Factories that move parts on steel racks without wheels want a low robot that drives under a rack, lifts it, carries it along the aisle and sets it down. We are a specialist maker and sell through dealers, whose technicians service the robots on site with hand tools. They must be able to change a worn drive wheel without dismantling its drive.

The racks exist already. Their undersides are 275 to 285 mm above the floor, and their legs leave 1,150 mm clear both ways. Some rest on two cross bearers 700 mm apart. In narrow aisles the rack must keep its heading while the robot turns beneath it.

Sites have code labels on the floor and one under the middle of each rack. Existing docks charge at 48 V, 16 A through a row of three sprung shoes. These are 30 mm apart and 107.5 mm above the floor, and the middle one is a pilot.

People walk in the same aisles, so ISO 3691-4 applies. Use is indoors, in dry halls (IP20). A dead robot must be pushable.

| Need | Target |
|---|---|
| Payload | 600 kg, its centre 900 mm up and up to 100 mm off the middle |
| Rack feet off the floor when carried | 15 mm or more |
| Time to lift | 5 s or less |
| Half turn of a loaded rack | 5 s or less |
| Circle needed to turn on the spot | 1,150 mm |
| Speed, empty / loaded | 1.7 / 1.3 m/s or more |
| Braking distance from full speed | 1.7 m or less |
| Floor, loaded | 5 mm steps, 3 degree ramps, holding on the ramp |
| Own mass | 160 kg or less (service hoists) |
| Running time per charge | 8 h |
| Volume | 1,000 a year |
| Works cost | €9,000 or less |

## Design

**What racks and floor demand**

1. **Heights.** The lowest rack leaves 275 mm and the highest must be raised to 300 to clear the floor by 15. I set the load face at 250 mm lowered and 310 raised, a 60 mm stroke. That leaves 25 mm for driving in and lifts the highest rack 25 mm.

2. **Forces.** The payload weighs 5,890 N. With about 34 kg of lifting parts, the lift raises 6,220 N. A loaded robot is about 730 kg, so a 3 degree ramp pulls with 730 × 9.81 × sin 3° = 375 N.

**Grip without overloading the casters**

3. **Two drive wheels on the turning centre, four casters.** Sprung drive wheels are the usual choice. Loaded braking at 0.55 m/s² takes 730 × 0.55 = 402 N, and 375 more down the ramp, so even at a friction of 0.5 it wants some 1,550 N on them, but the empty robot weighs only 1,275 N, so such springs would lift it off its casters. Instead, each drive wheel shares a rocker with a front caster. The pivot is 170 mm ahead of the wheel and 159 behind the caster's swivel, so the wheels carry about 31% of a centred load.

4. **Three-point stance.** The rear casters sit on an axle that swings 1.4 degrees each way. Over the 450 mm between casters this takes 450 × tan 1.4° = 11 mm of floor twist. A rigid rear would leave one caster in the air.

5. **Wheel drives.** A 1 kW servo with a 10:1 hub gearbox gives 30 N m, 70 peak. On a 156.4 mm wheel the pair pushes 2 × 70 / 0.0782 = 1,790 N. The 2 N m motor brakes hold 2 × 2 × 10 / 0.0782 = 511 N, against the ramp's 375.

**Lifting around an open centre**

6. **Linkage, not screws.** The cameras need the middle, for floor and rack labels, so a single central screw is out. Four corner screws would need four nuts and a belt round the wheel wells. I use one crank, two cross shafts and four 60 mm bell cranks that swing 30 degrees each side of level: 2 × 60 × sin 30° = 60 mm. One motor moves all four corners together.

7. **Lift torque.** At mid-stroke a radian of crank lifts 30.4 mm, so the load asks 6,220 × 0.0304 = 189 N m. The gearbox is rated at 260. Its 256:1 ratio needs 0.74 N m of a 1.27 N m servo, before losses. Near the top the crank is almost in line with its rod, so little torque reaches the brake.

8. **Half the thrust stays in steel.** At the top, the lever arms of load and rod are 52 and 45.7 mm, so the rod pushes with 6,220 × 52 / 45.7 = 7.1 kN. A 6010 bearing and a bush carry the crank, so the gearbox shaft gives torque only. One steel cheek holds both that bush and the front shaft's double-row bearing. Two 20 mm guide rods keep the frame on the turning axis.

**A rack that keeps its heading**

9. **Turntable.** A four-point slewing ring with a 180 mm bore leaves the upper camera its view. A 20-tooth pinion drives its 120 teeth through a 30:1 right-angle gearbox. The servo is the same type as the lift's. At the peak of 300 N m the pinion carries 50 N m (the gearbox is rated at 55). The tooth force is 50 / 0.025 / cos 20° = 2,130 N, against 3,000 allowed.

10. **Platform.** This is 12 mm 6061 plate, 824 × 630 mm, long enough for bearers 700 apart. Pockets 5 mm deep save weight, but a 300 mm wide backbone stays free of them, because those bearers bend the plate lengthwise.

**A body for 1,000 a year**

11. **Base.** A die-casting tool for a piece over 900 mm long can't be repaid at this volume and cost aim, and a welded tub needs many fixtured parts. A sand casting in A356-T6 gives ribs, caster domes and wells in one piece. It asks for draft, 7 to 8 mm walls and raised pads, so that milling keeps to pads, rims, seats and a few openings.

12. **Wheel change.** The base wall has a 162 mm door beside each wheel. An 8 mm aluminium hatch on eight M8 screws closes it and carries the wall's load across. With both covers and the hatch off, the wheel comes out sideways and its drive stays in.

13. **Covers.** Vacuum-formed ABS needs only single-sided tools; injection tools this size would weigh on the cost. The rear deck is at 233 mm to clear the battery, the front deck at 186.

**People in the aisle**

14. **Guarding.** A safety scanner looks forward through an open slot, over 160 degrees. Safety edges stand 9 mm proud at both ends: 2 mm to switch, 7 more before the body is touched. Behind there is only the edge, so reversing is limited to 0.07 m/s: braked at 0.55 m/s², a loaded robot then stops in 0.07² / (2 × 0.55) = 4.5 mm. That leaves 2.5 of those 7, or 0.036 s, for edge, relay and drives to respond; at the 0.15 s reckoned for the scanner they would use 10.5. Until their response is worked out this isn't shown, and reversing may have to be slower or the edge deeper. A carried rack reaches past the edge, though, and swings its corners where no sensor looks. Two scanners at opposite corners, seeing 270 degrees each, must replace the one in the nose. Casters and electrics fill those corners now, and the rack's legs stand in the scanners' view and move when it turns, so room, fields and cost have to be worked out. Stop buttons, edges and the scanner go straight to a safety relay.

    The stop buttons sit 22 mm deep in yellow cups. On the covers' faces they would stand 9 to 12 mm further out than the safety edges, and a wall met at a slant of about 20 degrees would touch them first. For even a flattened edge to be met first, they must sink 12 + 9 = 21 mm. The cups are separate pieces, as so deep a pocket in its side would lock a formed cover on its tool. At full swing the caster seat passes some 2.5 mm under the front switch.

**Making**

- Base, lift frame, rear axle: sand cast A356-T6, milled.
- Rockers: S355, cut and welded. Links, rods, bell cranks, lugs, blocks: S355 plate, laser cut and faced to 12, 20 or 23 mm, so no stack of parts depends on rolled thickness.
- Crank: forged 42CrMo4. Cross shafts: C45 hexagon bar, with milled seats that time the bell cranks. Pins, guide rods, pinion: case-hardened 16MnCr5.
- Trays, straps, brackets: laser-cut sheet, mostly bent. Scan baffle, stop cups: injection moulded ABS.
- Charge block: milled acetal with nickel-plated copper contacts. Pads: die-cut rubber.
- Platform: routed 6061 plate. Guide towers and posts: 6061 bar, turned or sawn. Bumper rails: rolled 5052 bar.
- Bought: motors, gearboxes, wheels, casters, bearings, slewing ring, 48 V 24 Ah battery, drives, scanner, relay, cameras, computer.

**Cables**

Leads from the rockers and the lift frame arch freely to one shelf, where they are tied. The long looms on the base run through saddles. The platform has no wiring, so it turns endlessly without a slip ring.

**Assembly and service**

1. Rear axle into the base, then the complete wheel rockers.
2. Lift drive and rear shaft, built on the bench, dowelled and screwed down; then coupling rods.
3. Cameras, electrics, charge block, battery, looms.
4. Lift frame with slewing ring, turning drive, links and guides lowered as one unit; links pinned last.
5. Rails, edges, hatches, posts, covers, shroud, platform.

For service, raise the lift, take out four screws and slide a cover off endwise.

**Check against the brief**

- Payload: designed for 600 kg; to be proved by test. Tipping sideways, with the load 100 mm to one side, has still to be worked out for bends and ramps.
- Rack feet: 25 mm on the highest rack. Platform droop is estimated at up to 5.5 mm with the load at its ends, leaving about 19. Met on paper on the level, to be measured. At the foot of a 3 degree ramp, a 1.25 m rack's feet reach 296 mm past the casters and lose 296 × tan 3° = 16 mm: **missed** there, so the stroke must grow, unless the buyer wants the 15 mm on level floor only.
- Lift time: about 3 s estimated; to be tested.
- Half turn: a 1.25 m square rack has about 156 kg m², so 150 N m takes 2 × √(π × 156 / 150) = 3.6 s. To be tested with friction.
- Turning circle: met, about 982 mm at the safety edges; on the cover's face, the front stop button would make it 1,001.
- Speed: met, with 1.9 m/s empty and 1.3 loaded. A relay limit of 1.3 would leave no room to run at the target, so it is set to 1.35; that the robot never overshoots by those 0.05 is to be tested.
- Braking: 1.9² / (2 × 1.2) = 1.50 m empty, 1.3² / (2 × 0.55) = 1.54 m loaded, and 1.35² / (2 × 0.55) = 1.66 m from the relay's limit. Empty braking needs a friction of about 0.38. To be tested. Some 0.15 s of response would make these 1.79, 1.73 and 1.86 m; if the buyer's 1.7 includes it, a loaded robot must brake at 0.61 m/s² (1.12 with a ramp's pull, still below the 1.3 at which the rear casters lift) and an empty one keep to 1.8 m/s.
- Ramp: climbing and holding met; climbing takes 375 N of the drives' 1,790, and the brakes hold 511. Braking downhill is to be tested: with the load 100 mm forward, 0.8 plus the slope's 0.51 m/s² would reach the 1.3 at which the rear casters lift. The safety relay therefore holds a loaded robot to 1.35 m/s and 0.55 m/s² everywhere, so that it is slow enough before a ramp begins: 0.55 + 0.51 = 1.06 m/s² stays below 1.3.
- Step: **missed from rest with the load 100 mm aft**. Centred, it takes 1,400 N and a friction of 0.57. With the load 100 mm forward it takes an estimated 1,730 N of the drives' 1,790, a thin margin to be tested. With the load aft, or on a slick floor, the robot must roll over it at 0.3 m/s. More weight on the drive wheels would help, but with the rockers' pivots moved back for it, the rear casters would lift sooner in braking. I know no cheap cure, so a question to the buyer: may the robot back off from such a step and take it rolling?
- With the load 100 mm forward the rear casters lift at 1.3 m/s², so loaded braking is set to only 0.55.
- Mass: met, 130 kg specified; the piece weights add up to nearer 139.
- Running time: not shown. The battery allows 48 × 24 / 8 = 144 W on average; the draw over a shift has to be worked out and tested.
- ISO 3691-4: **missed** as long as the corners of a carried rack swing unseen; the room, fields and cost of two corner scanners have to be worked out. The rest, and IP20, are to be assessed. The sunk stop buttons' heads stand 4 mm above the rims of their cups; that a flat palm latches them is to be tested. IP20 lets the body have open vents, and an open scanner slot with a baffle behind it.
- Dock, labels, wheel change and pushing: provided for. The charging contacts sit 30 mm apart at 107.5, with the pilot in the middle, but 14 mm behind the safety edge's face; that the shoes reach them is to be tried on a dock. A key switch releases the brakes from the battery's reserve output.
- Volume: the processes are chosen for 1,000 a year.
- Cost: not costed, so the €9,000 is still open; quotes for all pieces are needed before release. Sand casting, formed covers, plate parts and a single lift motor serve it; the second scanner works against it.

I haven't yet drawn the corner scanners into the model that follows, and I won't release it without them.

design.py (build123d, millimetres) builds the pieces and their assembly, and ends with product, the parts list, where each made piece names the folder of its shop programs. Its other words: bodies: what moves as one, the first standing still; joins: how the copies of a body hold; joints: a tree, each at 0 in the pose drawn; stops: copies that meet at the end of a range; loops: pins that close a linkage; couples: gears, screws, belts and cables; rolls: how it runs on the floor; cables: drawn only; order: each copy with the way it comes from, and how far; show: about six seconds of the product at work; along: threaded on before the wire is fixed; carries: the load of its use; yearly: how many are made in a year; spec: the ratings, loads, sizes and flows of such a product; drives: what moves each axis; tools: tool points with their payload; unit: two parts of one bought reducer or screw. Part 1 of 5:

FILE: design.py
"""Low-profile lifting factory AMR, 600 kg class. The front is toward -y; the lift stands raised."""
from functools import cache
from math import acos, asin, atan2, cos, degrees, dist, pi, radians, sin, sqrt, tan

from build123d import *


# Outline of the body; an inset is measured inward from it, a station along it from the middle of the nose
HALF_WIDTH, NOSE, END_R, CORNER_R = 321, 466, 600, 130
END_ANGLE = asin((HALF_WIDTH - CORNER_R) / (END_R - CORNER_R))
CORNER_X, CORNER_Y = HALF_WIDTH - CORNER_R, NOSE - END_R + (END_R - CORNER_R) * cos(END_ANGLE)
CORNER_START = END_R * END_ANGLE
CORNER_END = CORNER_START + CORNER_R * (pi / 2 - END_ANGLE)
WAIST = CORNER_END + CORNER_Y
SIDES = (1, -1)  # left, right

# Covers and trim
SKIN, SKIN_DRAFT, EDGE_R, SEAM = 3, 3, 9, 1
HEM_Z, FRONT_DECK_Z, REAR_DECK_Z = 90, 186, 233
RAMP_Y, RAMP_R = (-125, -50), 40
HUMP_R, HUMP_DRAFT, HUMP_FOOT_R, WELL_R = 300, 5, 5, 266
BAND_Z, BAND_SIDE_Z, BAND_STEP_Y, BAND_END_Y, BAND_R = 117, 162, -347, -118, 5
PANEL_TOP_Z, PANEL_ARCH = 220, ((124, HEM_Z), (93, 172), (48, 220))
PANEL_END_X = 235
SLOT_CUTTER_R, SLOT_OVERCUT, SLOT_PLAY, COVER_HOLE = 12.5, 1.5, 0.5, 6.5
LIGHT_Z, LIGHT_H, LIGHT_SPAN, LIGHT_INSETS = 165, 10, (180, WAIST - 278), (6, 16)
SCAN_Z, SCAN_H, SCAN_SPAN = 121, 18.5, (-190, 190)  # the laser's slot is open: nothing stands in its beam
FAN_ANGLE, FAN_HALF_W, FAN_WALL, FAN_LIP, FAN_DRAFT, FAN_NOTCH_D = 165, 189, 2, 10, 0.7, 73  # the baffle behind that slot
FAN_R, FAN_LIP_HALF_W = FAN_WALL / 2, 175  # its inside corners; the lip ends where its fillet still lies on the floor
STOP_HOLE, FITTING_HOLE = 22.3, 16
STOP_CUP, STOP_RIM_T, STOP_SINK, STOP_CUP_HOLE = (46, 42, 38), 1, 22, 42.2  # the cup's diameters at rim, wall and mouth
FRONT_STOP_AT, SOUNDER_AT, SONAR_AT, BUTTONS_AT = (-240, 141), (-79, 163), (0, 153), ((79, 162), (120, 162))  # station, height
GRILLE_AT, GRILLE_RINGS, GRILLE_HOLE = (-54, 163), ((9, 6), (18, 12)), 2.5  # each ring's diameter and count
PORT_SPAN, PORT_Z, PORT_H = (-337, -327), 137, 4
REAR_STOP_AT, CHARGE_SOCKET_AT, MAIN_SWITCH_AT, RELEASE_SWITCH_AT = (205, 200), (205, 162), (-205, 199), (-205, 162)
DIMPLE, DIMPLE_DEPTH = (26, 16), 5  # mouth and floor of a screw's seat under the platform's sweep
VENT_SPAN, VENT_Z = (-110, 110), (160, 178, 196)
CHARGE_SPAN, CHARGE_NOTCH_H = (-66, 66), 36
SHROUD_R, SHROUD_H, SHROUD_HOLE_R, SHROUD_SCREW_R = 262, 63, 216, 236
BUMPER_END_Y, BUMPER_Z, BUMPER_PROUD = 136, (27, 50, 80), 9
BUMPER_WALL, SWITCH_GAP, OVERTRAVEL_ROOM = 2, 2, 9
HATCH, HATCH_GRID, JAMB_Y, JAMB = (256, 62, 8), (22, 38), 104, (18, 44)

# Platform
LOAD_Z, STROKE = 310, 60
PLATFORM_HALF_W, PLATFORM_HALF_L, PLATFORM_END_R, PLATFORM_CORNER_R, PLATFORM_T = 315, 412, 520, 110, 12
CAMERA_HOLE, PLATFORM_CHAMFER = 100, 1
RECESS, RECESS_Y, RECESS_DEPTH, RECESS_R = (110, 70), -266, 5, 6
SEAT_GRID, SEAT_D, SEAT_DEPTH = (436, 370), 40, 1
RING_SEAM_R, RING_SEAM = 205, (3, 0.4)  # a round-bottomed groove: its diameter and depth
EYE_THREAD = 10  # in each seat, for a DIN 580 lifting eye
POCKET_DEPTH, POCKET_RIM, POCKET_RIB, POCKET_HUB_R, POCKET_R, POCKET_RIB_ANGLES = 5, 22, 24, 218, 14, (0, 40, 140)
BACKBONE_W = 300  # the plate is solid over this width from end to end

# Fasteners: clearance holes, coarse pitches, and standard, thread and length of each screw
CLEAR = {3: 3.4, 4: 4.5, 5: 5.5, 6: 6.6, 8: 9, 10: 11}
PITCH = {3: 0.5, 4: 0.7, 5: 0.8, 6: 1, 8: 1.25, 10: 1.5}
CAP, BUTTON, SUNK, GRUB = "ISO4762", "ISO7380", "ISO10642", "ISO4026"
SCREWS = {
    "Wheel screw": (CAP, 5, 25), "Flange screw": (CAP, 6, 25), "Wheel motor screw": (CAP, 5, 20), "Caster screw": (CAP, 6, 16),
    "Block screw": (CAP, 8, 30), "Pivot screw": (CAP, 8, 30), "Pivot set screw": (GRUB, 6, 8), "Lever set screw": (GRUB, 6, 12),
    "Crank set screw": (GRUB, 6, 8), "Bracket screw": (CAP, 10, 35), "Lift gearbox screw": (CAP, 8, 30), "Servo screw": (CAP, 4, 16),
    "Tower screw": (CAP, 6, 20), "Guide screw": (CAP, 10, 40), "Lug screw": (CAP, 6, 20), "Ring screw": (CAP, 8, 30),
    "Turn gearbox screw": (CAP, 5, 12), "Pinion screw": (BUTTON, 5, 12), "Platform screw": (SUNK, 8, 25), "Shroud screw": (BUTTON, 5, 10),
    "Cover screw": (BUTTON, 5, 12), "Rail screw": (SUNK, 4, 12), "Strap screw": (CAP, 5, 12), "Charge screw": (CAP, 5, 45),
    "Camera screw": (CAP, 4, 12), "Unit screw": (CAP, 4, 12), "Sheet screw": (CAP, 4, 10), "Tray screw": (CAP, 4, 8),
    "Laser screw": (CAP, 4, 8), "Board screw": (CAP, 3, 8), "Light screw": (CAP, 3, 8), "Hatch screw": (SUNK, 8, 25),
    "Cheek screw": (CAP, 8, 55), "Pin set screw": (GRUB, 6, 8), "Axle set screw": (GRUB, 6, 8),
}
SUNK_HEAD = 2.24  # ISO 10642 head, in thread diameters
DOWEL_D, DOWEL_L, DOWEL_SEAT = 6, 16, 5.98
CLINCH_HOLE, STANDOFF_D, STANDOFF_L = 5.4, 4.2, 8
PLATE, THICK_PLATE, SHEET, BEND_R = 12, 20, 2, 2  # links, levers and blocks are faced to these on both sides, within 0.05
EDGE_BREAK = 0.4  # on milled edges that a hand meets

# Base casting
FLOOR_Z, FLOOR_T, RIB_Z, PAD_Z, RIM_Z, CHARGE_PAD_Z = 25, 7, 44, 50, 89, 91
BASE_INSET, BASE_WALL, DRAFT, POCKET_DRAFT, CAST_R = 12, 8, 1.2, 2, 4
WAIST_HALF_L, WAIST_RIM, WAIST_RIM_Z = 132, ((309, 0), (20, 272)), HEM_Z - 2
WHEEL_DOOR, WHEEL_DOOR_R = ((316, 0), (48, 162)), 10  # milled through the wall; with the hatch and both covers off, a wheel comes off sideways
SILL_X, SILL_BEVEL = HALF_WIDTH - HATCH[2], (3, 30)  # the hatch's seat, and length and angle of the bevel at its ends
CASTER_H, DOME_CEILING_Z, DOME_TOP_Z, DOME_CORNER, DOME_WALL = 105, 128, 139, (156, 260), 7
BOLSTER_Z, BOLSTER_STOCK, BOLSTER_SPAN, AXLE_SLOT = 66, 3, 120, (346, 83)  # two bolsters join the domes; they carry the rear axle's pin and the battery
FRONT_PADS = (((194, -158), (28, 204)), ((218, -170), (32, 76)), ((248, -241), (96, 34)))  # under cheek or bearing block; inner pivot block; buffer and post
SPINE_X, SPINE_W, SPINE_RIDGE = 65, 16, ((-126, RIB_Z), (-84, 76), (-45, 90), (60, 90), (125, 74), (226, RIB_Z))  # the ridge as (y, z)
CLAMPS_AT = ((160, -95), (100, 417), (105, -406))  # for the milling fixture
CAMERA_WELL, WHEEL_WELL, MOTOR_WELL = (84, 84), ((266, 0), (76, 160)), ((160, 0), (172, 102))
WALL_LEDGE, END_LEDGE, END_CELL_Y = 4, 0.5, 450  # what a cell leaves at the wall's foot; at nose and tail, far from the risers, the foot is cored out
BASE_CELLS = [(-56, 56, y0, y1) for y0, y1 in ((-END_CELL_Y, -378), (-358, -274), (-264, -206), (-186, -146), (-126, -78), (78, 145), (155, 203), (213, 284))] + [(-38, 38, 376, END_CELL_Y)]
SIDE_CELLS = [(68, 134, -END_CELL_Y, -388), (68, 146, -324, -274), (68, 172, -264, -212), (76, 172, -186, -146), (76, 172, -126, -61), (76, 160, 61, 145),
              (76, 178, 155, 203), (76, 150, 213, 284), (62, 138, 376, END_CELL_Y), (210, 310, 181, 225)]

# Wheel drives and rockers
WHEEL_D, WHEEL_W, WHEEL_GAP, RIM_D, TRACK = 156.4, 38.1, 13.95, 136, 560
AXLE_Z, FLANGE_X = WHEEL_D / 2, TRACK / 2 - WHEEL_W / 2 - WHEEL_GAP
FLANGE_D, FLANGE_T, FLANGE_PCD, HUB_SPIGOT, HUB_ADAPTER = 128, 13, 114.5, 96, 4  # the wheel gearbox's face: spigot 96 h7
HUB_FACE, HUB_PILOT, WHEEL_PCD, WHEEL_WEB = 35, 60, 80, 12
WHEEL_MOTOR = dict(frame=89, length=102.5, brake=30, encoder=18, spigot=70, pcd=100, screw=5, flange=10, elbow=True)
SERVO = dict(frame=60, length=90, brake=32, encoder=20, spigot=50, pcd=70, screw=4, flange=8)
MOTOR_SHAFT, MOTOR_SHAFT_L, MOTOR_KEY, GLAND_BACK, GLAND_H, GLAND_PITCH = 14, 28, 5, 16, 15, 18
ELBOW_W, ELBOW_REACH = 18, 18  # the angled power connector of a wheel motor
# The chassis stands on three points: both rockers' pivots and the rear axle's pin. The drive wheels carry 31% of the laden weight.
# With 600 kg, 900 above the floor, a stop at 0.55 m/s2 needs a friction of 0.17 (0.21 with the load 100 aft), and one at 1.2 needs 0.35 (0.43).
# With the load 100 forward the rear casters lift at 1.3 m/s2; the spring brakes give 0.92, with all losses.
# The rated step of 5 takes 1400 N of the drives' 1790 from rest, at a friction of 0.57; on a slicker floor or with the load aft it is taken rolling, at 0.3 m/s.
# The swing keeps all wheels down over the crest of a 3 degree ramp.
ROCKER_X, PIVOT_Y, PIVOT_Z, ROCKER_SWING = FLANGE_X + PLATE / 2, -170, 80, 2.5
ROCKER_BOSS_R, ROCKER_BACK, ROCKER_CREST, ROCKER_TOE, ROCKER_FOOT, ROCKER_ARCH = 28, 46, 81, 61, 38, 8
ROCKER_HUB_D, ROCKER_HUB_L, PIVOT_SPAN = 36, 38.7, 42
BUFFER_D, BUFFER_H, BUFFER_STUD, BUFFER_REACH = 30, 15, (8, 13), (-70, 70)
CASTER_X, CASTER_Y, CASTER_D, CASTER_W, CASTER_TRACK, CASTER_TRAIL = 225, 329, 75, 17, 25, 18  # twin wheels, which roll round the swivel
CASTER_PLATE, CASTER_PLATE_T, CASTER_GRID = 70, 5, 54
CASTER_SEAT = (78, CASTER_PLATE)

# The rear axle swings under the battery, so that both its casters bear the same load on a floor with up to 11 of twist
AXLE_PIN_Z, AXLE_SWING, AXLE_PAD_Z, AXLE_STOCK, AXLE_PIN_WAY = 44, 1.4, 117, 2.5, 22
AXLE_HUB, AXLE_HUB_ROOM, AXLE_HUB_ROOM_R = (32, 80.7), (56, 84), 11  # diameter and length; the room that is milled for it between the bolsters
AXLE_KEEL_Z, AXLE_BELLY_Z, AXLE_BACK_Z = 23.5, 26, 63  # the keel takes the gate, and is milled back to the belly
AXLE_END = ((158, 31, 8), (168, 64, 40), (185, CASTER_H - AXLE_STOCK, 4), (263, CASTER_H - AXLE_STOCK, 2), (263, 118, 3), (167, 122, 16), (147, 80, 30), (145, 56, 8))  # x, z, radius

# Lift linkage
SHAFT_Y, SHAFT_Z, SHAFT_HEX, SEAT_HEX, HEX_PRESS, SHAFT_NECK_D = (-104, 208), 95, 30, 28, 0.03, 27.5
LEVER, LEVER_HUB_R, LEVER_X, LINK, EYE_R, ROD_W = 60, 28, 130, 112, 18, 22
LINK_W = 15  # with the lift down, the drive pin's head lies beside the link's waist
SWING = degrees(asin(STROKE / 2 / LEVER))
CRANK, CRANK_HUB_R, CRANK_WEB, CRANK_SHOULDER, CRANK_COLLAR_D, DRIVE_ROD, CRANK_AT = 30, 35, 16, (57, 2), 28, 170, (-269, 105)
FORGE_DRAFT, CRANK_EYE_ANGLE, CRANK_BRIDGE_Y = 5, 173, -15.5  # the angle is from the keyway; the bridge joins the webs on the side that the rod never sweeps
PIN_D, PIN_PLAY, PIN_PRESS, PIN_COLLAR, PIN_END, EYE_PLAY, THRUST_T = 20, 0.04, 0.03, (26, 2), 2.5, 0.3, 1
PIN_HEAD, PIN_GROOVE = (24, 1.5), (18, 6.2)  # diameter and length; the groove takes the tip of a set screw
CLIP_GROOVE, CLIP_T, CLIP_SLOT = 19, 1.2, 1.3  # DIN 471 for a 20 mm shaft
BUSH_D, LONG_BUSH = 23, 15  # ISO 3547 wrapped bush in an H7 bore
BUSH_FLANGE = (30, 1.5)
BEARING_BORE, BEARING_D, BEARING_W, BEARING_X, BEARING_LIP_D = 20, 47, 14, 184, 41  # 6204
CHEEK_BEARING_W = 18  # 4204, 12.5 kN static: beside the drive rod it takes 9.5 kN at the lift's peak
CRANK_BEARING = (50, 80, 16)  # 6010
# Inner rings are pressed up to their shoulders. Outer rings slide in H7 seats, so a shaft floats between its blocks' lips and needn't match their dowels.
SEAT_PLAY, BEARING_FLOAT = 0.02, 0.2
BEARING_SEAT_D = BEARING_D + SEAT_PLAY
BORE_CLIP_GROOVE, BORE_CLIP_T, BORE_CLIP_SLOT = 83.5, 2.5, 2.65  # DIN 472 for an 80 mm bore
BRACKET_T = 23
BEARING_BLOCK = dict(height=SHAFT_Z - PAD_Z, half=30, corner=29, foot=16, screws=39, length=47, screw=8, dowels=20, thickness=THICK_PLATE)
PIVOT_BLOCK = dict(height=PIVOT_Z - PAD_Z, half=18, corner=17, foot=16, screws=27, length=36, screw=8, dowels=13, thickness=THICK_PLATE)
GEARBOX_BRACKET = dict(height=CRANK_AT[1] - PAD_Z, half=58, corner=30, foot=20, screws=70, length=81, screw=10, dowels=50, thickness=BRACKET_T)
LIFT_FACE_X, LIFT_BOX_D, LIFT_BOX_L, LIFT_SPIGOT, LIFT_PCD, LIFT_SHAFT, LIFT_KEY, LIFT_RATIO = 103, 115, 140, 80, 100, 25, 8, 256
LIFT_COUNTERBORE, LIFT_SPIGOT_H, LIFT_SHAFT_L, LIFT_SEAT_D = (14.5, 9), 4, 43, LIFT_SPIGOT + SEAT_PLAY  # one H7 bore centres the gearbox and the crank's bearing
CHEEK_L, CHEEK_WEB_H, CHEEK_SCREWS_AT, CHEEK_DOWEL_AT = 154, 41, (46, 128), 110  # forward from the front cross shaft
KEY_HEIGHT, KEY_ROOF, KEY_PLAY = {5: 2, 8: 3}, 0.3, 0.03  # DIN 6885 keys: height over the shaft, room above it, and their slip fit
GUIDE_AT, TOWER_D, TOWER_H, TOWER_FLANGE, TOWER_PCD, TOWER_ROOM_D = (200, 112), 40, 123, (68, 10), 56, 30
TOWER_FLAT_X, TOWER_SCREW_ANGLE = -22.3, 8  # the flat lets the left tower pass the coupling rod; the first screw lies outside the lift frame
TOWER_PILOT, PILOT_SEAT_DEPTH, PILOT_PLAY, PILOT_FLOAT, DRIVER_HOLE = (36, 3), 3.5, 0.04, 0.4, 12  # the right tower floats sideways until its rod has lined it up
GUIDE_HEAD, GUIDE_FLOOR_GAP, GUIDE_SOCKET, GUIDE_THREAD = (28, 5), 3, 6, 20
REST_PAD, STOP_PAD = (38, 25, 5), (GUIDE_HEAD[0], PIN_D, 4)  # diameter, bore, thickness; the crank's dead centres would squeeze them by 1.2 and 0.6
TOWER_ROOM_H = GUIDE_FLOOR_GAP + GUIDE_HEAD[1] + STOP_PAD[2] + STROKE

# Lift frame and turntable; depths count down from the frame's top
RING_H, RING_PILOT, RING_THREAD = 32, 2, 16
FRAME_Z = LOAD_Z - PLATFORM_T + RING_PILOT - RING_H
FRAME_R, FRAME_HOLE_R, FRAME_DECK, FRAME_PAD, FRAME_RIB, FRAME_SPIGOT_H = 250, 84, 7, 11, 30, 2
FRAME_RIB_ANGLES, FRAME_WINDOWS = (0, 29, 90, 114, 151, 180, 209, 246, 270, 294, 331), [(180, a) for a in (14, 166, 194, 346)]
FRAME_RIB_ROOT = FRAME_DECK - 0.1  # the ribs' fillets run out just inside the deck
FRAME_CLAMPS_AT, FRAME_DATUMS_AT, FRAME_DATUM, CLAMP_COUNTERBORE = (215, (40, 140, 280)), (224, (114, 209, 331)), (20, 32), (12, 8)  # for the two milling fixtures
LUG_W, LUG_SCREW_SPAN, LUG_DOWEL_SPAN, LUG_DOWEL_DEPTH, LUG_THREAD, LUG_PAD = 60, 44, 22, 6, 11, (24, 64)
LUG_TIP_W, LUG_DROP = 12, 16  # the tip, below the pin, clears the bell crank at the lower dead centre
RING_BORE, RING_RACE, RING_HUB, RING_INNER_H, RING_INNER_PCD, RING_OUTER_PCD, RING_LIFT, RING_COUNTERBORE = 180, 238, 288, 26, 204, 266, 4, 9
MODULE, RING_TEETH, PINION_TEETH, RING_FACE, PINION_FACE, PINION_LIFT, BACKLASH = 2.5, 120, 20, 20, 22, 2, 0.12
TURN_ANGLE, TURN_SPIGOT, TURN_PCD, TURN_SHAFT, TURN_FLANGE, TURN_INPUT, TURN_RATIO = 64.5, 50, 70, 16, (62, 12), (-42, -85), 30
TURN_COUNTERBORE, TURN_PAD = (9.5, 5.5), (66, 66)
HOME_AT, SPACER_H, END_WASHER_T, WINDOW_T = (-43, 204), 20, 1.5, 2

# Electrics
BATTERY, BATTERY_Y, BATTERY_FOAM, STRAP_W, STRAP_Y, STRAP_SCREW_X, STRAP_END_X = (280, 146, 154), 345, 4, 15, (283, 380), 150.5, 155.5
DRIVE_AT, DRIVE_SIZE, DRIVE_GRID = (58, -166), (72, 76, 34), (81, 60)
CONVERTER_AT, CONVERTER_SIZE, CONVERTER_GRID = (254, 203), (58, 62, 26), (0, 74)
COMPUTER_AT, COMPUTER_SIZE, COMPUTER_GRID = (-238, 312), (88, 84, 48), (98, 0)
CONTACTORS_AT, CONTACTOR_SIZE, CONTACTOR_GRID = [(186, 306), (236, 306)], (38, 42, 52), (0, 56)
FUSE_AT, FUSE_SIZE, FUSE_GRID = (284, 306), (22, 46, 26), (0, 58)
RELAY_AT, RELAY_SIZE, RELAY_GRID = (102, -382), (70, 45, 80), (82, 0)
RESISTOR_AT, RESISTOR_SIZE, RESISTOR_GRID = (-146, -262), (30, 62, 22), (0, 72)
EAR_T = 4
CAMERA_BRIDGE, CAMERA_FEET, CAMERA_EARS = dict(half=46, height=78, end=76, width=52), (32, 130), 62
LASER_Y, LASER_SIZE, LASER_BRIDGE, LASER_FEET, LASER_GRID = -403, (80, 80, 95), dict(half=32, height=14, end=54, width=44), 94, (40, 30)
TRAY_HALF_W, TRAY_Y, TRAY_LIP, TRAY_SCREWS = 164, (-428, -398, -358, -306), 14, [(-100, -353), (48, -366), (148, -366)]
BOARD_AT, BOARD, BOARD_GRID, BOARD_MIDDLE_PITCH, BOARD_T, BOARD_HOLE = (-108, -352), (112, 78), (102, 68), 44, 1.6, 3.2
BOARD_PLUGS = {"home": (-10, 31), "drives": (6, 31), "computer": (22, 31), "supply": (36, 31),
               "right light": (-40, -31), "sounder": (-29, -31), "sonar": (-16, -31), "start": (8, -31), "left light": (19, -31), "relay": (35, -31)}
LIGHT_BOARD_INSETS, LIGHT_EAR_INSET, LIGHT_EARS = (15, 41), 25, (CORNER_START + 10, CORNER_END - 10)
# A bell crank covers an end sensor for the last 17 of the stroke; that edge homes the lift's encoder.
SENSOR_BRACKET_AT, SENSOR_BRACKET, SENSOR_FEET, SENSOR_Y, SENSOR_GAP = (-170, -180), (32, 88, 46), [(-17, -7), (-27, -7)], -167, 1.5
CHARGE_BLOCK, CHARGE_Y, CHARGE_SCREWS, CONTACT_PITCH = (124, 22, 33), 447, (50, 442), 30
CONTACT_GROOVE, TERMINAL_BAY = (94, 4, 6), (90, 10, 7)  # width, depth and corner radius, in the block's outer and inner face
CONTACT_HEAD, CONTACT_NECK_D, CONTACT_STUD, CONTACT_PLAY = (20, 7), 14, (8, 13), 0.2
CONTACT_NECK_L = CHARGE_BLOCK[1] - CONTACT_GROOVE[1] - TERMINAL_BAY[1] + CONTACT_PLAY
LUG_PALM, LUG_BARREL, SPRING_WASHER = (16, 1.5), (8, 12, 24), (8.4, 18, 2)  # the barrel's diameter, start and end; DIN 6796 for M8
POST_HEX, POST_STUD, POST_THREAD = 16, (8, 11), 11
WHEEL_LEAD, MOTOR_LEAD, POWER, CHARGE_LEAD, SIGNAL, CABLE_BEND = 12, 8, 8, 6, 4, 3.6  # the cables' diameters, and their bend radius in diameters
SHELF_Y, SHELF_H, SHELF_HALF_W, SHELF_NECK_H = (-112, -82, -56), 76, 96, 42
TIE_X, TIE_Y, TIE_SPAN, TIE_HOLE, TIE_BAND, LEAD_PITCH = {"left": 76, "right": -76, "turn": -40}, -100, 26, 5, (3.6, 1), 9
SADDLE_GRID, SADDLE_WINDOW = (86, 132), (20, 24)


def polar(r, angle, centre=(0, 0)):
    return centre[0] + r * cos(radians(angle)), centre[1] + r * sin(radians(angle))


def bolt_circle(d, count, start=0, centre=(0, 0)):
    return [polar(d / 2, start + 360 * k / count, centre) for k in range(count)]


def grid(dx, dy, centre=(0, 0)):
    """The corners of a rectangle, or the two ends of a line if one side is 0."""
    return [(centre[0] + x, centre[1] + y) for x in sorted({dx / 2, -dx / 2}, reverse=True) for y in sorted({dy / 2, -dy / 2})]


def both(*points):
    """Each point on the left and on the right."""
    return [(side * x, y) for x, y in points for side in SIDES]


def outline(points, plane=Plane.XY):
    """A polygon; a third number rounds that corner."""
    with BuildSketch() as sketch:
        with BuildLine():
            Polyline([p[:2] for p in points], close=True)
        make_face()
        for p in points:
            if len(p) > 2:
                fillet(sketch.vertices().sort_by_distance((p[0], p[1], 0))[0], p[2])
    face = sketch.face()
    return plane * (face if face.normal_at().Z > 0 else -face)


def section(points):
    """Half the section of a round piece, as (radius, z)."""
    return outline(points, Plane.XZ)


def steps(z, *lengths, bore=0):
    """Half the section of a stepped round from z upward; each step is (diameter, length)."""
    points = [(bore / 2, z)]
    for d, length in lengths:
        points += [(d / 2, z), (d / 2, z + length)]
        z += length
    return section(points + [(bore / 2, z)])


def rounds(points, d, z0, z1, plane=Plane.XY, mode=Mode.ADD):
    with BuildSketch(plane.offset(z0)) as sketch:
        with Locations(*points):
            Circle(d / 2)
    extrude(sketch.sketch, z1 - z0, mode=mode)


def holes(points, d, z0, z1, plane=Plane.XY):
    rounds(points, d, z0, z1, plane, Mode.SUBTRACT)


def drafted(face, height, r=0, draft=POCKET_DRAFT):
    """A body that tapers away from a level face, up or down; r rounds its far end."""
    with BuildPart() as part:
        extrude(face if face.normal_at().Z > 0 else -face, abs(height), taper=draft)
        if r:
            fillet(part.edges().group_by(Axis.Z)[-1], r)
        if height < 0:
            mirror(about=Plane.XY.offset(face.center().Z), mode=Mode.REPLACE)
    return part.part


def blocks(points, size, z0, z1, r=0, draft=0, plane=Plane.XY, mode=Mode.ADD):
    with BuildSketch(plane.offset(z0)) as sketch:
        with Locations(*points):
            RectangleRounded(*size, r) if r else Rectangle(*size)
    if draft:
        add([drafted(face, z1 - z0, 0, draft) for face in sketch.sketch.faces()], mode=mode)
    else:
        extrude(sketch.sketch, z1 - z0, mode=mode)


def hexagon(across, z0, z1, mode=Mode.ADD):
    with BuildSketch(Plane.XY.offset(z0)) as sketch:
        RegularPolygon(across / 2, 6, major_radius=False)
    extrude(sketch.sketch, z1 - z0, mode=mode)


def tapped(points, d, top, depth, plane=Plane.XY):
    """Blind threads, drilled three pitches deeper."""
    holes(points, d, top - depth, top, plane)
    holes(points, d - PITCH[d], top - depth - 3 * PITCH[d], top, plane)


def keyway(d, width, z0, z1):
    """The room for a parallel key, toward +x."""
    reach = d / 2 + KEY_HEIGHT[width] + KEY_ROOF
    blocks([(reach / 2, 0)], (reach, width), z0, z1, mode=Mode.SUBTRACT)


def key(d, width, z0, z1):
    reach = d / 2 + KEY_HEIGHT[width]
    blocks([(reach / 2, 0)], (reach, width - KEY_PLAY), z0, z1)


def belt(*circles):
    """The outline round circles (centre, radius) that are listed anticlockwise."""
    pairs = list(zip(circles, circles[1:] + circles[:1]))
    normals = [degrees(atan2(b[1] - a[1], b[0] - a[0]) - acos((ra - rb) / dist(a, b))) for (a, ra), (b, rb) in pairs]
    with BuildSketch() as sketch:
        with BuildLine():
            for ((a, ra), (b, rb)), before, normal in zip(pairs, normals[-1:] + normals, normals):
                CenterArc(a, ra, before, (normal - before) % 360)
                Line(polar(ra, normal, a), polar(rb, normal, b))
        make_face()
    return sketch.sketch


def gear(teeth):
    """Involute teeth of 20 degrees, one of them on +x."""
    pitch_r, pressure = MODULE * teeth / 2, radians(20)
    base_r, tip_r, root_r = pitch_r * cos(pressure), pitch_r + MODULE, pitch_r - 1.25 * MODULE
    start_r = max(base_r, root_r)
    radii = [start_r + (tip_r - start_r) * (k / 4) ** 1.5 for k in range(5)]
    half = [degrees((pi * MODULE / 2 - BACKLASH) / (2 * pitch_r) + tan(pressure) - pressure - tan(acos(base_r / r)) + acos(base_r / r)) for r in radii]
    edges = []
    for k in range(teeth):
        mid, step = 360 * k / teeth, 360 / teeth
        for side in SIDES:
            edges.append(Edge.make_spline([Vector(polar(r, mid + side * h)) for r, h in zip(radii, half)]))
            if start_r > root_r:
                edges.append(Edge.make_line(polar(root_r, mid + side * half[0]), polar(start_r, mid + side * half[0])))
        edges.append(Edge.make_three_point_arc(*[polar(tip_r, mid + a) for a in (-half[-1], 0, half[-1])]))
        edges.append(Edge.make_three_point_arc(*[polar(root_r, mid + a) for a in (half[0], step / 2, step - half[0])]))
    return Face(Wire(edges))


def folded(path):
    """The section of a sheet with square bends, in XZ; the metal lies to the left of the path."""
    ways = [((b[0] - a[0]) / dist(a, b), (b[1] - a[1]) / dist(a, b)) for a, b in zip(path, path[1:])]
    near, far = [], []
    for (x, z), u, v in zip(path, [(0, 0)] + ways, ways + [(0, 0)]):
        turn = u[0] * v[1] - u[1] * v[0]
        near.append((x, z, BEND_R + SHEET * (turn > 0))[:3 if turn else 2])
        far.append((x - SHEET * (u[1] + v[1]), z + SHEET * (u[0] + v[0]), BEND_R + SHEET * (turn < 0))[:3 if turn else 2])
    return outline(near + far[::-1], Plane.XZ)


def hat(half, height, end, **_):
    return [(-end, 0), (-half, 0), (-half, height), (half, height), (half, 0), (end, 0)]


def lead_ins(points, d, z, size=0.5, plane=Plane.XY):
    """Chamfers the mouths of holes in a face at z that looks along the plane's normal."""
    with Locations(*[plane * Pos(x, y, z - size / 2) for x, y in points]):
        Cone(d / 2, d / 2 + size, size, mode=Mode.SUBTRACT)


CENTRE = [(0, 0)]
EDGEWISE = Plane((0, 0, 0), x_dir=(1, 0, 0), z_dir=(0, 1, 0))  # for holes in a plate's edge; the plate lies at negative y here


def plan(inset=0, z=0, half_width=HALF_WIDTH, nose=NOSE, end_r=END_R, corner_r=CORNER_R):
    """Straight sides, arched ends and round corners."""
    with BuildSketch(Plane.XY.offset(z)) as sketch:
        Rectangle(2 * (half_width - inset), 3 * nose)
        for end in SIDES:
            with Locations((0, end * (nose - end_r))):
                Circle(end_r - inset, mode=Mode.INTERSECT)
        fillet(sketch.vertices(), corner_r - inset)
    return sketch.sketch


def rim_angle(station):
    """How far the outline has turned at a station, in radians."""
    s = abs(station)
    angle = s / END_R if s < CORNER_START else min(END_ANGLE + (s - CORNER_START) / CORNER_R, pi / 2)
    return angle if station >= 0 else -angle


def rim(station, inset):
    """The point of the front half's outline at a station."""
    s, angle = abs(station), degrees(abs(rim_angle(station))) - 90
    if s < CORNER_START:
        x, y = polar(END_R - inset, angle, (0, END_R - NOSE))
    else:
        x, y = polar(CORNER_R - inset, angle, (CORNER_X, max(s - CORNER_END, 0) - CORNER_Y))
    return (x if station >= 0 else -x), y


def rim_spans(start, end):
    """The single arcs and straights between two stations."""
    marks = [start, *[s for s in (-CORNER_END, -CORNER_START, CORNER_START, CORNER_END) if start < s < end], end]
    return list(zip(marks, marks[1:]))


def rim_line(start, end, inset):
    with BuildLine() as line:
        for a, b in rim_spans(start, end):
            if abs(a + b) / 2 > CORNER_END:
                Line(rim(a, inset), rim(b, inset))
            else:
                ThreePointArc(rim(a, inset), rim((a + b) / 2, inset), rim(b, inset))
    return line.line


def rim_strip(span, outer, inner, z=0, round_ends=False, flare=0):
    """A strip that follows the outline between two insets; flare lengthens its outer edge and shortens its inner."""
    lines = [rim_line(span[0] - more, span[1] + more, inset) for inset, more in ((outer, flare), (inner, -flare))]
    with BuildSketch() as sketch:
        with BuildLine():
            add(lines)
            for station, more in zip(span, (-flare, flare)):
                Line(rim(station + more, outer), rim(station - more, inner))
        make_face()
        if round_ends:
            with Locations(*[rim(station, (outer + inner) / 2) for station in span]):
                Circle((inner - outer) / 2)
    return Pos(0, 0, z) * sketch.sketch


def skin_inset(z):
    """Where the covers' outer face lies at a height."""
    return SKIN + (z - HEM_Z) * tan(radians(SKIN_DRAFT))


def slot_path(span, top):
    """Stations and inset of the centres of a cover slot's end radii."""
    return (span[0] + 4, span[1] - 4), skin_inset(top) + SKIN + SLOT_OVERCUT - SLOT_CUTTER_R


def cover_slot(span, z, height):
    stations, inset = slot_path(span, z + height)
    extrude(rim_strip(stations, inset - SLOT_CUTTER_R, inset + SLOT_CUTTER_R, z, True), height, dir=(0, 0, 1), mode=Mode.SUBTRACT)


def on_skin(station, z):
    """The plane that touches a cover's outer face, with its normal outward."""
    angle, lean = rim_angle(station), radians(SKIN_DRAFT)
    normal = (sin(angle) * cos(lean), -cos(angle) * cos(lean), sin(lean))
    return Plane((*rim(station, skin_inset(z)), z), x_dir=(cos(angle), sin(angle), 0), z_dir=normal)


def mirrored(span):
    return -span[1], -span[0]


def on_wall(station, inset, z):
    """An upright plane on the outline, with its normal outward."""
    angle = rim_angle(station)
    return Plane((*rim(station, inset), z), x_dir=(cos(angle), sin(angle), 0), z_dir=(sin(angle), -cos(angle), 0))


# Places that several pieces share
FRONT_POSTS = both((280, -246), (148, -410))
MIDDLE_POSTS, REAR_POSTS = both((284, 158)), both((240, 378))
SHROUD_SCREWS = bolt_circle(2 * SHROUD_SCREW_R, 4)
BUMPER_SPAN = (BUMPER_END_Y - WAIST, WAIST - BUMPER_END_Y)
RAIL_INSET, RAIL_T, RAIL_Z, RAIL_H = 12.3, 4, 42, 20
RAIL_SPAN = (BUMPER_SPAN[0] + 4, BUMPER_SPAN[1] - 4)
RAIL_STATIONS, EDGE_LEAD = (205 - WAIST, -200, -66, 66, 200, WAIST - 205), (90, 70, 8)  # the lead's station, height and hole
ENDS = (Rot(0, 0, 0), Rot(0, 0, 180))
GUIDES = both(GUIDE_AT)
TOWER_ANGLES = (0, 180 - 2 * TOWER_SCREW_ANGLE)
TOWER_SCREWS = [p for at, angle in zip(GUIDES, TOWER_ANGLES) for p in bolt_circle(TOWER_PCD, 3, angle + TOWER_SCREW_ANGLE, at)]
DRIVER_HOLES = [p for p in TOWER_SCREWS if dist(p, (0, 0)) < FRAME_R]
CHEEK_FOOT, *BEARING_FEET = [(side * (BEARING_X + THICK_PLATE / 2), y) for y in SHAFT_Y for side in SIDES]
PIVOT_FEET = [(side * ROCKER_X + way * (PIVOT_SPAN + THICK_PLATE) / 2, PIVOT_Y) for side in SIDES for way in SIDES]
BRACKET_FEET = [(LIFT_FACE_X + BRACKET_T / 2, CRANK_AT[0])]
BUFFERS = [(side * ROCKER_X, PIVOT_Y + reach) for side in SIDES for reach in BUFFER_REACH]
CASTERS = both((CASTER_X, -CASTER_Y), (CASTER_X, CASTER_Y))
CASTER_SCREWS = [p for at in CASTERS for p in grid(CASTER_GRID, CASTER_GRID, at)]
DRIVE_SCREWS = [p for at in both(DRIVE_AT) for p in grid(*DRIVE_GRID, at)]
CONVERTER_SCREWS = [p for at in both(CONVERTER_AT) for p in grid(*CONVERTER_GRID, at)]
RESISTOR_SCREWS = grid(*RESISTOR_GRID, RESISTOR_AT)
DOME_SCREWS = grid(*COMPUTER_GRID, COMPUTER_AT) + grid(*FUSE_GRID, FUSE_AT) + [p for at in CONTACTORS_AT for p in grid(*CONTACTOR_GRID, at)]
SENSOR_SCREWS = [(SENSOR_BRACKET_AT[0] + x, SENSOR_BRACKET_AT[1] + y) for x, y in SENSOR_FEET]
SHELF_SCREWS, CAMERA_REAR_SCREWS = (grid(CAMERA_FEET[0], 0, at) for at in grid(0, CAMERA_FEET[1]))
SHEET_SCREWS = CAMERA_REAR_SCREWS + SENSOR_SCREWS + TRAY_SCREWS
TIES = [(x, TIE_Y) for x in TIE_X.values()]
HATCH_SCREWS = [p for at in both((JAMB_Y, 0)) for p in grid(*HATCH_GRID, at)]
HATCH_FACE = Plane((SILL_X, 0, FLOOR_Z + HATCH[1] / 2), x_dir=(0, 1, 0), z_dir=(1, 0, 0))
CHARGE_POLES, CONTACTS_X = ("charge plus", "charge minus", "charge pilot"), (CONTACT_PITCH, -CONTACT_PITCH, 0)
STRAPS, STRAP_SCREWS = [(0, y) for y in STRAP_Y], both(*[(STRAP_SCREW_X, y) for y in STRAP_Y])
AXLE_SET_SCREWS = grid(0, (BOLSTER_SPAN + AXLE_HUB_ROOM[1]) / 2, (0, CASTER_Y))
AXLE_PIN_FACE = Plane((0, CASTER_Y + BOLSTER_SPAN / 2, AXLE_PIN_Z), z_dir=(0, 1, 0))
BOARD_SCREWS = grid(*BOARD_GRID) + grid(0, BOARD_MIDDLE_PITCH)
STANDOFFS = [(BOARD_AT[0] + x, BOARD_AT[1] + y) for x, y in BOARD_SCREWS]
CLINCH_NUTS = grid(LASER_FEET, 0, (0, LASER_Y)) + grid(*RELAY_GRID, RELAY_AT)
PINION_AT = polar(MODULE * (RING_TEETH + PINION_TEETH) / 2, TURN_ANGLE)
FRAME_CLAMPS, FRAME_DATUMS = ([polar(r, angle) for angle in angles] for r, angles in (FRAME_CLAMPS_AT, FRAME_DATUMS_AT))

# The raised linkage from the left, as (y, z)
LEVER_PINS = [polar(LEVER, 180 - SWING, (y, SHAFT_Z)) for y in SHAFT_Y]
ARM_PINS = [polar(LEVER, 90 - SWING, (y, SHAFT_Z)) for y in SHAFT_Y]
LUG_PINS = [(y, z + LINK) for y, z in LEVER_PINS]
LUG_H = FRAME_Z - FRAME_PAD - LUG_PINS[0][1]
LUGS = both(*[(LEVER_X + THICK_PLATE / 2, y) for y, z in LUG_PINS])
LUG_SCREWS = [p for at in LUGS for p in grid(0, LUG_SCREW_SPAN, at)]
LUG_DOWELS = [p for at in LUGS for p in grid(0, LUG_DOWEL_SPAN, at)]
SENSOR_Z = (SHAFT_Z - STROKE / 2, SHAFT_Z + STROKE / 2)
GUIDE_ROD_L = FRAME_Z - FRAME_RIB + GUIDE_SOCKET - (PAD_Z + GUIDE_FLOOR_GAP + STROKE)


def heading(a, b):
    return degrees(atan2(b[1] - a[1], b[0] - a[0]))


def crank_angle(arm_pin):
    span = dist(CRANK_AT, arm_pin)
    return heading(CRANK_AT, arm_pin) + degrees(acos((CRANK ** 2 + span ** 2 - DRIVE_ROD ** 2) / (2 * CRANK * span)))


def foot_holes(feet, reach):
    return [p for at in feet for p in grid(0, 2 * reach, at)]


def cheek_holes(*reaches):
    return [(CHEEK_FOOT[0], CHEEK_FOOT[1] - reach) for reach in reaches]


CRANK_ANGLE = crank_angle(ARM_PINS[0])
CRANK_PIN = polar(CRANK, CRANK_ANGLE, CRANK_AT)
BLOCK_SCREWS = cheek_holes(-BEARING_BLOCK["screws"]) + foot_holes(BEARING_FEET, BEARING_BLOCK["screws"])
CHEEK_SCREWS, CHEEK_DOWELS_AT = cheek_holes(*CHEEK_SCREWS_AT), (-BEARING_BLOCK["dowels"], CHEEK_DOWEL_AT)
PIVOT_SCREWS = foot_holes(PIVOT_FEET, PIVOT_BLOCK["screws"])
BRACKET_SCREWS = foot_holes(BRACKET_FEET, GEARBOX_BRACKET["screws"])
DOWELS = (cheek_holes(*CHEEK_DOWELS_AT) + foot_holes(BEARING_FEET, BEARING_BLOCK["dowels"]) + foot_holes(BRACKET_FEET, GEARBOX_BRACKET["dowels"])
          + foot_holes(PIVOT_FEET, PIVOT_BLOCK["dowels"]))


# Skin. The rear cover is drawn with its end toward -y, like the front one, and turned round in the assembly.

@cache
def hull(depth, bottom=HEM_Z, top=REAR_DECK_Z + 10):
    """The drafted sides, at a depth under the covers' outer face."""
    with BuildPart() as part:
        extrude(plan(skin_inset(bottom) + depth, bottom), top - bottom, taper=SKIN_DRAFT)
    return part.part


@cache
def body(depth, bottom=HEM_Z):
    """The whole body at a depth under its outer face: low front deck, ramps, round hump and high rear deck."""
    low, high = FRONT_DECK_Z - depth, REAR_DECK_Z - depth
    shift = depth * tan(atan2(high - low, RAMP_Y[1] - RAMP_Y[0]) / 2)
    foot = HUMP_R - depth
    sides = hull(depth, bottom)
    with BuildPart() as part:
        add(sides)
        sky = [(-500, low), (RAMP_Y[0] + shift, low, RAMP_R + depth), (RAMP_Y[1] + shift, high, RAMP_R - depth), (500, high), (500, 300), (-500, 300)]
        extrude(outline(sky, Plane.YZ), 400, both=True, mode=Mode.SUBTRACT)
        fillet([e for e in part.edges() if e.bounding_box().min.Z > low - 1 and (abs(e.center().X) > 1 or e.geom_type != GeomType.LINE)], EDGE_R - depth)
        crown = foot - (high - low) * tan(radians(HUMP_DRAFT))
        revolve(section([(0, low - 12), (foot, low - 12), (foot + HUMP_FOOT_R + depth, low), (foot, low, HUMP_FOOT_R + depth), (crown, high, EDGE_R - depth), (0, high)]), Axis.Z)
        mouth, floor = (d / 2 + depth * tan(pi / 8) for d in DIMPLE)
        with Locations(*[(x, y, high) for x, y in MIDDLE_POSTS]):
            Cone(floor, mouth, DIMPLE_DEPTH, align=(Align.CENTER, Align.CENTER, Align.MAX), mode=Mode.SUBTRACT)
    return part.part


@cache
def cover_shell(turn):
    """One half of the body as a shell, open round the lift."""
    outer, inner = body(0), body(SKIN, HEM_Z - 1)
    with BuildPart() as part:
        add(outer, rotation=(0, 0, turn))
        add(inner, rotation=(0, 0, turn), mode=Mode.SUBTRACT)
        split(bisect_by=Plane.XZ.offset(SEAM / 2))
        holes(CENTRE, 2 * WELL_R, FRONT_DECK_Z, REAR_DECK_Z + 1)
    return part.part


FRONT_SLOTS = ([(span, LIGHT_Z, LIGHT_H + SLOT_PLAY) for span in (LIGHT_SPAN, mirrored(LIGHT_SPAN))]
               + [(SCAN_SPAN, SCAN_Z, SCAN_H), (PORT_SPAN, PORT_Z, PORT_H)])
REAR_SLOTS = [(VENT_SPAN, z, LIGHT_H) for z in VENT_Z] + [(CHARGE_SPAN, HEM_Z, CHARGE_NOTCH_H)]
GRILLE = [GRILLE_AT] + [at for d, count in GRILLE_RINGS for at in bolt_circle(d, count, 0, GRILLE_AT)]
FRONT_PANEL_HOLES = [(FRONT_STOP_AT, STOP_CUP_HOLE)] + [(at, FITTING_HOLE) for at in (SOUNDER_AT, SONAR_AT, *BUTTONS_AT)] + [(at, GRILLE_HOLE) for at in GRILLE]
REAR_PANEL_HOLES = [(REAR_STOP_AT, STOP_CUP_HOLE)] + [(at, STOP_HOLE) for at in (CHARGE_SOCKET_AT, MAIN_SWITCH_AT, RELEASE_SWITCH_AT)]
REAR_COVER_SCREWS = [(-x, -y) for x, y in MIDDLE_POSTS + REAR_POSTS]


def cover(turn, slots, panel_holes, screws, deck):
    shell = cover_shell(turn)
    with BuildPart() as part:
        add(shell)
        for slot in slots:
            cover_slot(*slot)
        for at, d in panel_holes:
            holes(CENTRE, d, -2 * SKIN, 1, on_skin(*at))
        holes(screws, COVER_HOLE, deck - DIMPLE_DEPTH - SKIN - 1, deck + 1)
    return part.part


def make_front_cover():
    return cover(0, FRONT_SLOTS, FRONT_PANEL_HOLES, FRONT_POSTS, FRONT_DECK_Z)


def make_rear_cover():
    return cover(180, REAR_SLOTS, REAR_PANEL_HOLES, REAR_COVER_SCREWS, REAR_DECK_Z)


def make_front_band():
    outer, inner = hull(-SKIN, HEM_Z, BAND_SIDE_Z), hull(0, HEM_Z - 1)
    with BuildPart() as part:
        add(outer)
        add(inner, mode=Mode.SUBTRACT)
        side_view = [(-500, 0), (BAND_END_Y, 0), (BAND_END_Y, BAND_SIDE_Z), (BAND_STEP_Y, BAND_SIDE_Z, BAND_R), (BAND_STEP_Y, BAND_Z, BAND_R), (-500, BAND_Z)]
        extrude(outline(side_view, Plane.YZ.offset(-400)), 800, mode=Mode.INTERSECT)
    return part.part


@cache
def make_left_panel():
    outer, inner = hull(-SKIN, HEM_Z, PANEL_TOP_Z), hull(0, HEM_Z - 1)
    with BuildPart() as part:
        add(outer)
        add(inner, mode=Mode.SUBTRACT)
        with BuildSketch(Plane.YZ.offset(PANEL_END_X)):
            with BuildLine():
                ThreePointArc(*PANEL_ARCH)
                Polyline(PANEL_ARCH[2], (NOSE, PANEL_TOP_Z), (NOSE, HEM_Z), PANEL_ARCH[0])
            make_face()
        extrude(amount=HALF_WIDTH, dir=(1, 0, 0), mode=Mode.INTERSECT)
    return part.part


def make_right_panel():
    left = make_left_panel()
    with BuildPart() as part:
        add(left)
        mirror(about=Plane.YZ, mode=Mode.REPLACE)
    return part.part

def shroud_form(depth, below=0):
    """Half the section of the shroud as a solid, at a depth under its outer face; its top is at z = 0."""
    slope = tan(radians(SKIN_DRAFT))
    top = SHROUD_R - depth - (SHROUD_H - depth) * slope
    return section([(0, -SHROUD_H - below), (SHROUD_R - depth + below * slope, -SHROUD_H - below), (top, -depth, 7 - depth), (0, -depth)])


def make_shroud():
    with BuildPart() as part:
        revolve(shroud_form(0), Axis.Z)
        revolve(shroud_form(SKIN, 1), Axis.Z, mode=Mode.SUBTRACT)
        holes(CENTRE, 2 * SHROUD_HOLE_R, -SKIN, 0)
        holes(SHROUD_SCREWS, COVER_HOLE, -SKIN, 0)
    return part.part


def make_safety_edge():
    """Hollow rubber profile over an apron. Its switch shuts after 2; the room behind gives 7 more before the band is met, and a laden stop from 0.07 m/s takes 4.5."""
    low, waist, high = BUMPER_Z
    back, rail, chambers = -BASE_INSET + 0.2, -RAIL_INSET + RAIL_T, (waist + high) / 2 - 1
    path = Wire(rim_line(*BUMPER_SPAN, 0).edges())
    with BuildPart() as part:
        profile = outline([(back, low), (-6, low, 3), (1, low + 9, 6), (1, waist), (BUMPER_PROUD, waist + 4, 4), (BUMPER_PROUD, high, 12), (back, high),
                           (back, RAIL_Z + RAIL_H), (rail, RAIL_Z + RAIL_H), (rail, RAIL_Z), (back, RAIL_Z)])
        with BuildSketch(Plane((*rim(BUMPER_SPAN[1], 0), 0), x_dir=(1, 0, 0), z_dir=(0, -1, 0))):
            add(profile)
            with Locations((BUMPER_PROUD - BUMPER_WALL - SWITCH_GAP / 2, chambers)):
                SlotOverall(12, SWITCH_GAP, rotation=90, mode=Mode.SUBTRACT)
            with Locations((BUMPER_PROUD - 2 * BUMPER_WALL - SWITCH_GAP - OVERTRAVEL_ROOM / 2, chambers)):
                SlotOverall(22, OVERTRAVEL_ROOM, rotation=90, mode=Mode.SUBTRACT)
        sweep(path=path)
    return part.part


def make_light_guide():
    with BuildPart() as part:
        strip = rim_strip(LIGHT_SPAN, *LIGHT_INSETS, flare=5)
        with BuildSketch():
            add(strip)
            for station in LIGHT_EARS:
                with Locations(Pos(*rim(station, LIGHT_EAR_INSET - 5)) * Rot(0, 0, degrees(rim_angle(station)))):
                    SlotOverall(20, 10, rotation=90)
        extrude(amount=LIGHT_H, dir=(0, 0, 1))
        holes([rim(station, LIGHT_EAR_INSET) for station in LIGHT_EARS], 3, 0, LIGHT_H)
    return part.part


def scan_fan(wall):
    """The flat sector that the laser's beam sweeps, grown by a wall and notched for the laser's head; it runs out past the cover."""
    apex, reach = LASER_Y + wall, FAN_HALF_W - FAN_WALL + wall
    tip, lean = apex - reach / tan(radians(FAN_ANGLE / 2)), (NOSE + apex) * tan(radians(FAN_DRAFT))
    low, high = SCAN_Z - wall, SCAN_Z + SCAN_H + wall
    with BuildPart() as part:
        extrude(outline([(-NOSE, low), (apex, low + lean), (apex, high - lean), (-NOSE, high)], Plane.YZ), HALF_WIDTH, both=True)
        extrude(outline([(0, apex), (reach, tip), (reach, -NOSE), (-reach, -NOSE), (-reach, tip)]), FRONT_DECK_Z, mode=Mode.INTERSECT)
        back = part.faces().sort_by(Axis.Y)[-2:]
        fillet(back.edges().filter_by(Axis.Z, reverse=True), FAN_R + wall)
        holes([(0, LASER_Y)], FAN_NOTCH_D, low, high)
    return part.part


def baffle_body():
    """The scan baffle before it is hollowed, with the lip that is bonded to the cover."""
    inside, behind_lip = (hull(SKIN + depth, HEM_Z - 1) for depth in (0, FAN_WALL))
    with BuildPart() as part:
        blocks([(0, -NOSE)], (2 * FAN_LIP_HALF_W, 2 * (NOSE + LASER_Y)), SCAN_Z - FAN_LIP, SCAN_Z - FAN_WALL / 2)
        add(behind_lip, mode=Mode.SUBTRACT)
        add(scan_fan(FAN_WALL))
        fillet([e for e in part.edges(Select.NEW) if e.bounding_box().max.Y > 1 - NOSE], FAN_R)
        add(inside, mode=Mode.INTERSECT)
    return part.part


def make_scan_baffle():
    """A matt black pocket behind the open slot: it ties the slot's edges together and keeps fingers and dirt out of the body."""
    outer, room = baffle_body(), scan_fan(0)
    with BuildPart() as part:
        add(outer)
        add(room, mode=Mode.SUBTRACT)
    return part.part


def make_stop_cup():
    """Sinks a stop button so far that even a flattened safety edge is met before it. Its rim lies on the cover at z = 0; its floor is as thick as the cover."""
    rim_r, wall_r, mouth_r = (d / 2 for d in STOP_CUP)
    with BuildPart() as part:
        revolve(section([(STOP_HOLE / 2, -STOP_SINK - SKIN), (wall_r - 0.5, -STOP_SINK - SKIN, 2), (wall_r, 0), (rim_r, 0), (rim_r, STOP_RIM_T),
                         (mouth_r, STOP_RIM_T), (mouth_r - 0.5, -STOP_SINK, 1), (STOP_HOLE / 2, -STOP_SINK)]), Axis.Z)
    return part.part


def platform_plan():
    return plan(0, 0, PLATFORM_HALF_W, PLATFORM_HALF_L, PLATFORM_END_R, PLATFORM_CORNER_R)


def platform_pockets():
    """The fields between the ribs of the platform's underside."""
    field = plan(POCKET_RIM, 0, PLATFORM_HALF_W, PLATFORM_HALF_L, PLATFORM_END_R, PLATFORM_CORNER_R)
    with BuildSketch() as sketch:
        add(field)
        Circle(POCKET_HUB_R, mode=Mode.SUBTRACT)
        Rectangle(BACKBONE_W, 3 * PLATFORM_HALF_L, mode=Mode.SUBTRACT)
        for angle in POCKET_RIB_ANGLES:
            Rectangle(3 * PLATFORM_HALF_L, POCKET_RIB, rotation=angle, mode=Mode.SUBTRACT)
        offset(amount=-POCKET_R)
        offset(amount=POCKET_R)
    return sketch.sketch


def make_platform():
    screws, underside = bolt_circle(RING_OUTER_PCD, 8, 22.5), Plane(Rot(180, 0, 0))
    with BuildPart() as part:
        extrude(platform_plan(), PLATFORM_T)
        holes(CENTRE, CAMERA_HOLE, 0, PLATFORM_T)
        chamfer(part.edges().group_by(Axis.Z)[-1], PLATFORM_CHAMFER)
        extrude(platform_pockets(), POCKET_DEPTH, dir=(0, 0, 1), mode=Mode.SUBTRACT)
        chamfer(part.edges().group_by(Axis.Z)[0].filter_by(lambda e: e.center().length > CAMERA_HOLE), EDGE_BREAK)
        holes(CENTRE, RING_HUB + 0.1, 0, RING_PILOT)
        for d, z in ((RING_HUB + 0.1, 0), (CAMERA_HOLE, RING_PILOT)):
            lead_ins(CENTRE, d, -z, EDGE_BREAK, underside)
        holes([HOME_AT], DOWEL_SEAT, 0, DOWEL_L / 2)
        blocks([(0, RECESS_Y)], RECESS, PLATFORM_T - RECESS_DEPTH, PLATFORM_T, RECESS_R, mode=Mode.SUBTRACT)
        chamfer(part.edges(Select.LAST).group_by(Axis.Z)[-1], EDGE_BREAK)
        holes(grid(*SEAT_GRID), SEAT_D, PLATFORM_T - SEAT_DEPTH, PLATFORM_T)
        lead_ins(grid(*SEAT_GRID), SEAT_D, PLATFORM_T, EDGE_BREAK)
        holes(grid(*SEAT_GRID), EYE_THREAD, 0, PLATFORM_T)
        for z, plane in ((PLATFORM_T - SEAT_DEPTH, Plane.XY), (0, underside)):
            lead_ins(grid(*SEAT_GRID), EYE_THREAD, z, EDGE_BREAK, plane)
        with Locations((0, 0, PLATFORM_T + RING_SEAM[0] / 2 - RING_SEAM[1])):
            Torus(RING_SEAM_R, RING_SEAM[0] / 2, mode=Mode.SUBTRACT)
        holes(screws, CLEAR[8], 0, PLATFORM_T)
        lead_ins(screws, CLEAR[8], PLATFORM_T, (SUNK_HEAD * 8 - CLEAR[8]) / 2)
    return part.part


def make_bumper_rail():
    with BuildPart() as part:
        extrude(rim_strip(RAIL_SPAN, RAIL_INSET - RAIL_T, RAIL_INSET), RAIL_H / 2, both=True)
        for station in RAIL_STATIONS:
            face = on_wall(station, RAIL_INSET - RAIL_T, 0)
            holes(CENTRE, CLEAR[4], -RAIL_T - 1, 0, face)
            lead_ins(CENTRE, CLEAR[4], 1, 1 + (SUNK_HEAD * 4 - CLEAR[4]) / 2, face)
    return part.part


def make_wheel_hatch():
    """A stressed sill: it carries the base's wall across the wheel door, and is in place whenever the robot bears a load."""
    with BuildPart() as part:
        blocks(CENTRE, HATCH[:2], 0, HATCH[2], 5)
        holes(HATCH_SCREWS, CLEAR[8], 0, HATCH[2])
        lead_ins(HATCH_SCREWS, CLEAR[8], HATCH[2], (SUNK_HEAD * 8 - CLEAR[8]) / 2)
    return part.part


def post(length):
    with BuildPart() as part:
        hexagon(POST_HEX, 0, length)
        revolve(steps(-POST_STUD[1], (POST_STUD[0], POST_STUD[1] - 2), (POST_STUD[0] - 1.4, 2)), Axis.Z)
        chamfer(part.edges().sort_by(Axis.Z)[0], 0.7)
        tapped(CENTRE, 5, length, POST_THREAD)
    return part.part


POST_LENGTHS = {"Front post": FRONT_DECK_Z - SKIN - PAD_Z, "Middle post": REAR_DECK_Z - DIMPLE_DEPTH - SKIN - PAD_Z, "Rear post": REAR_DECK_Z - SKIN - DOME_TOP_Z}


def make_front_post():
    return post(POST_LENGTHS["Front post"])


def make_middle_post():
    return post(POST_LENGTHS["Middle post"])


def make_rear_post():
    return post(POST_LENGTHS["Rear post"])


# Chassis

WELL_CORNER = (DOME_CORNER[0] + DOME_WALL, DOME_CORNER[1] + DOME_WALL)
BOLSTER_FLAT = (2 * DOME_CORNER[0], BOLSTER_SPAN)
BASE_PADS = ([(at, (24, 96)) for at in BEARING_FEET[1:]] + [(at, (24, 76)) for at in PIVOT_FEET[::3]]
             + [(at, (27, 46)) for at in foot_holes(BRACKET_FEET, 60)] + [(at, (58, 22)) for at in grid(0, CAMERA_FEET[1])]
             + [(p, (94, 16)) for at in both(DRIVE_AT) for p in grid(0, DRIVE_GRID[1], at)]
             + [(at, size) for left, size in FRONT_PADS for at in both(left)])
BASE_BOSSES = ([(at, 72) for at in GUIDES] + [(at, BUFFER_D) for at in BUFFERS[1::2]] + [(at, 18) for at in FRONT_POSTS[2:] + MIDDLE_POSTS]
               + [(at, 16) for at in TRAY_SCREWS + RESISTOR_SCREWS] + [(at, 20) for at in CONVERTER_SCREWS])
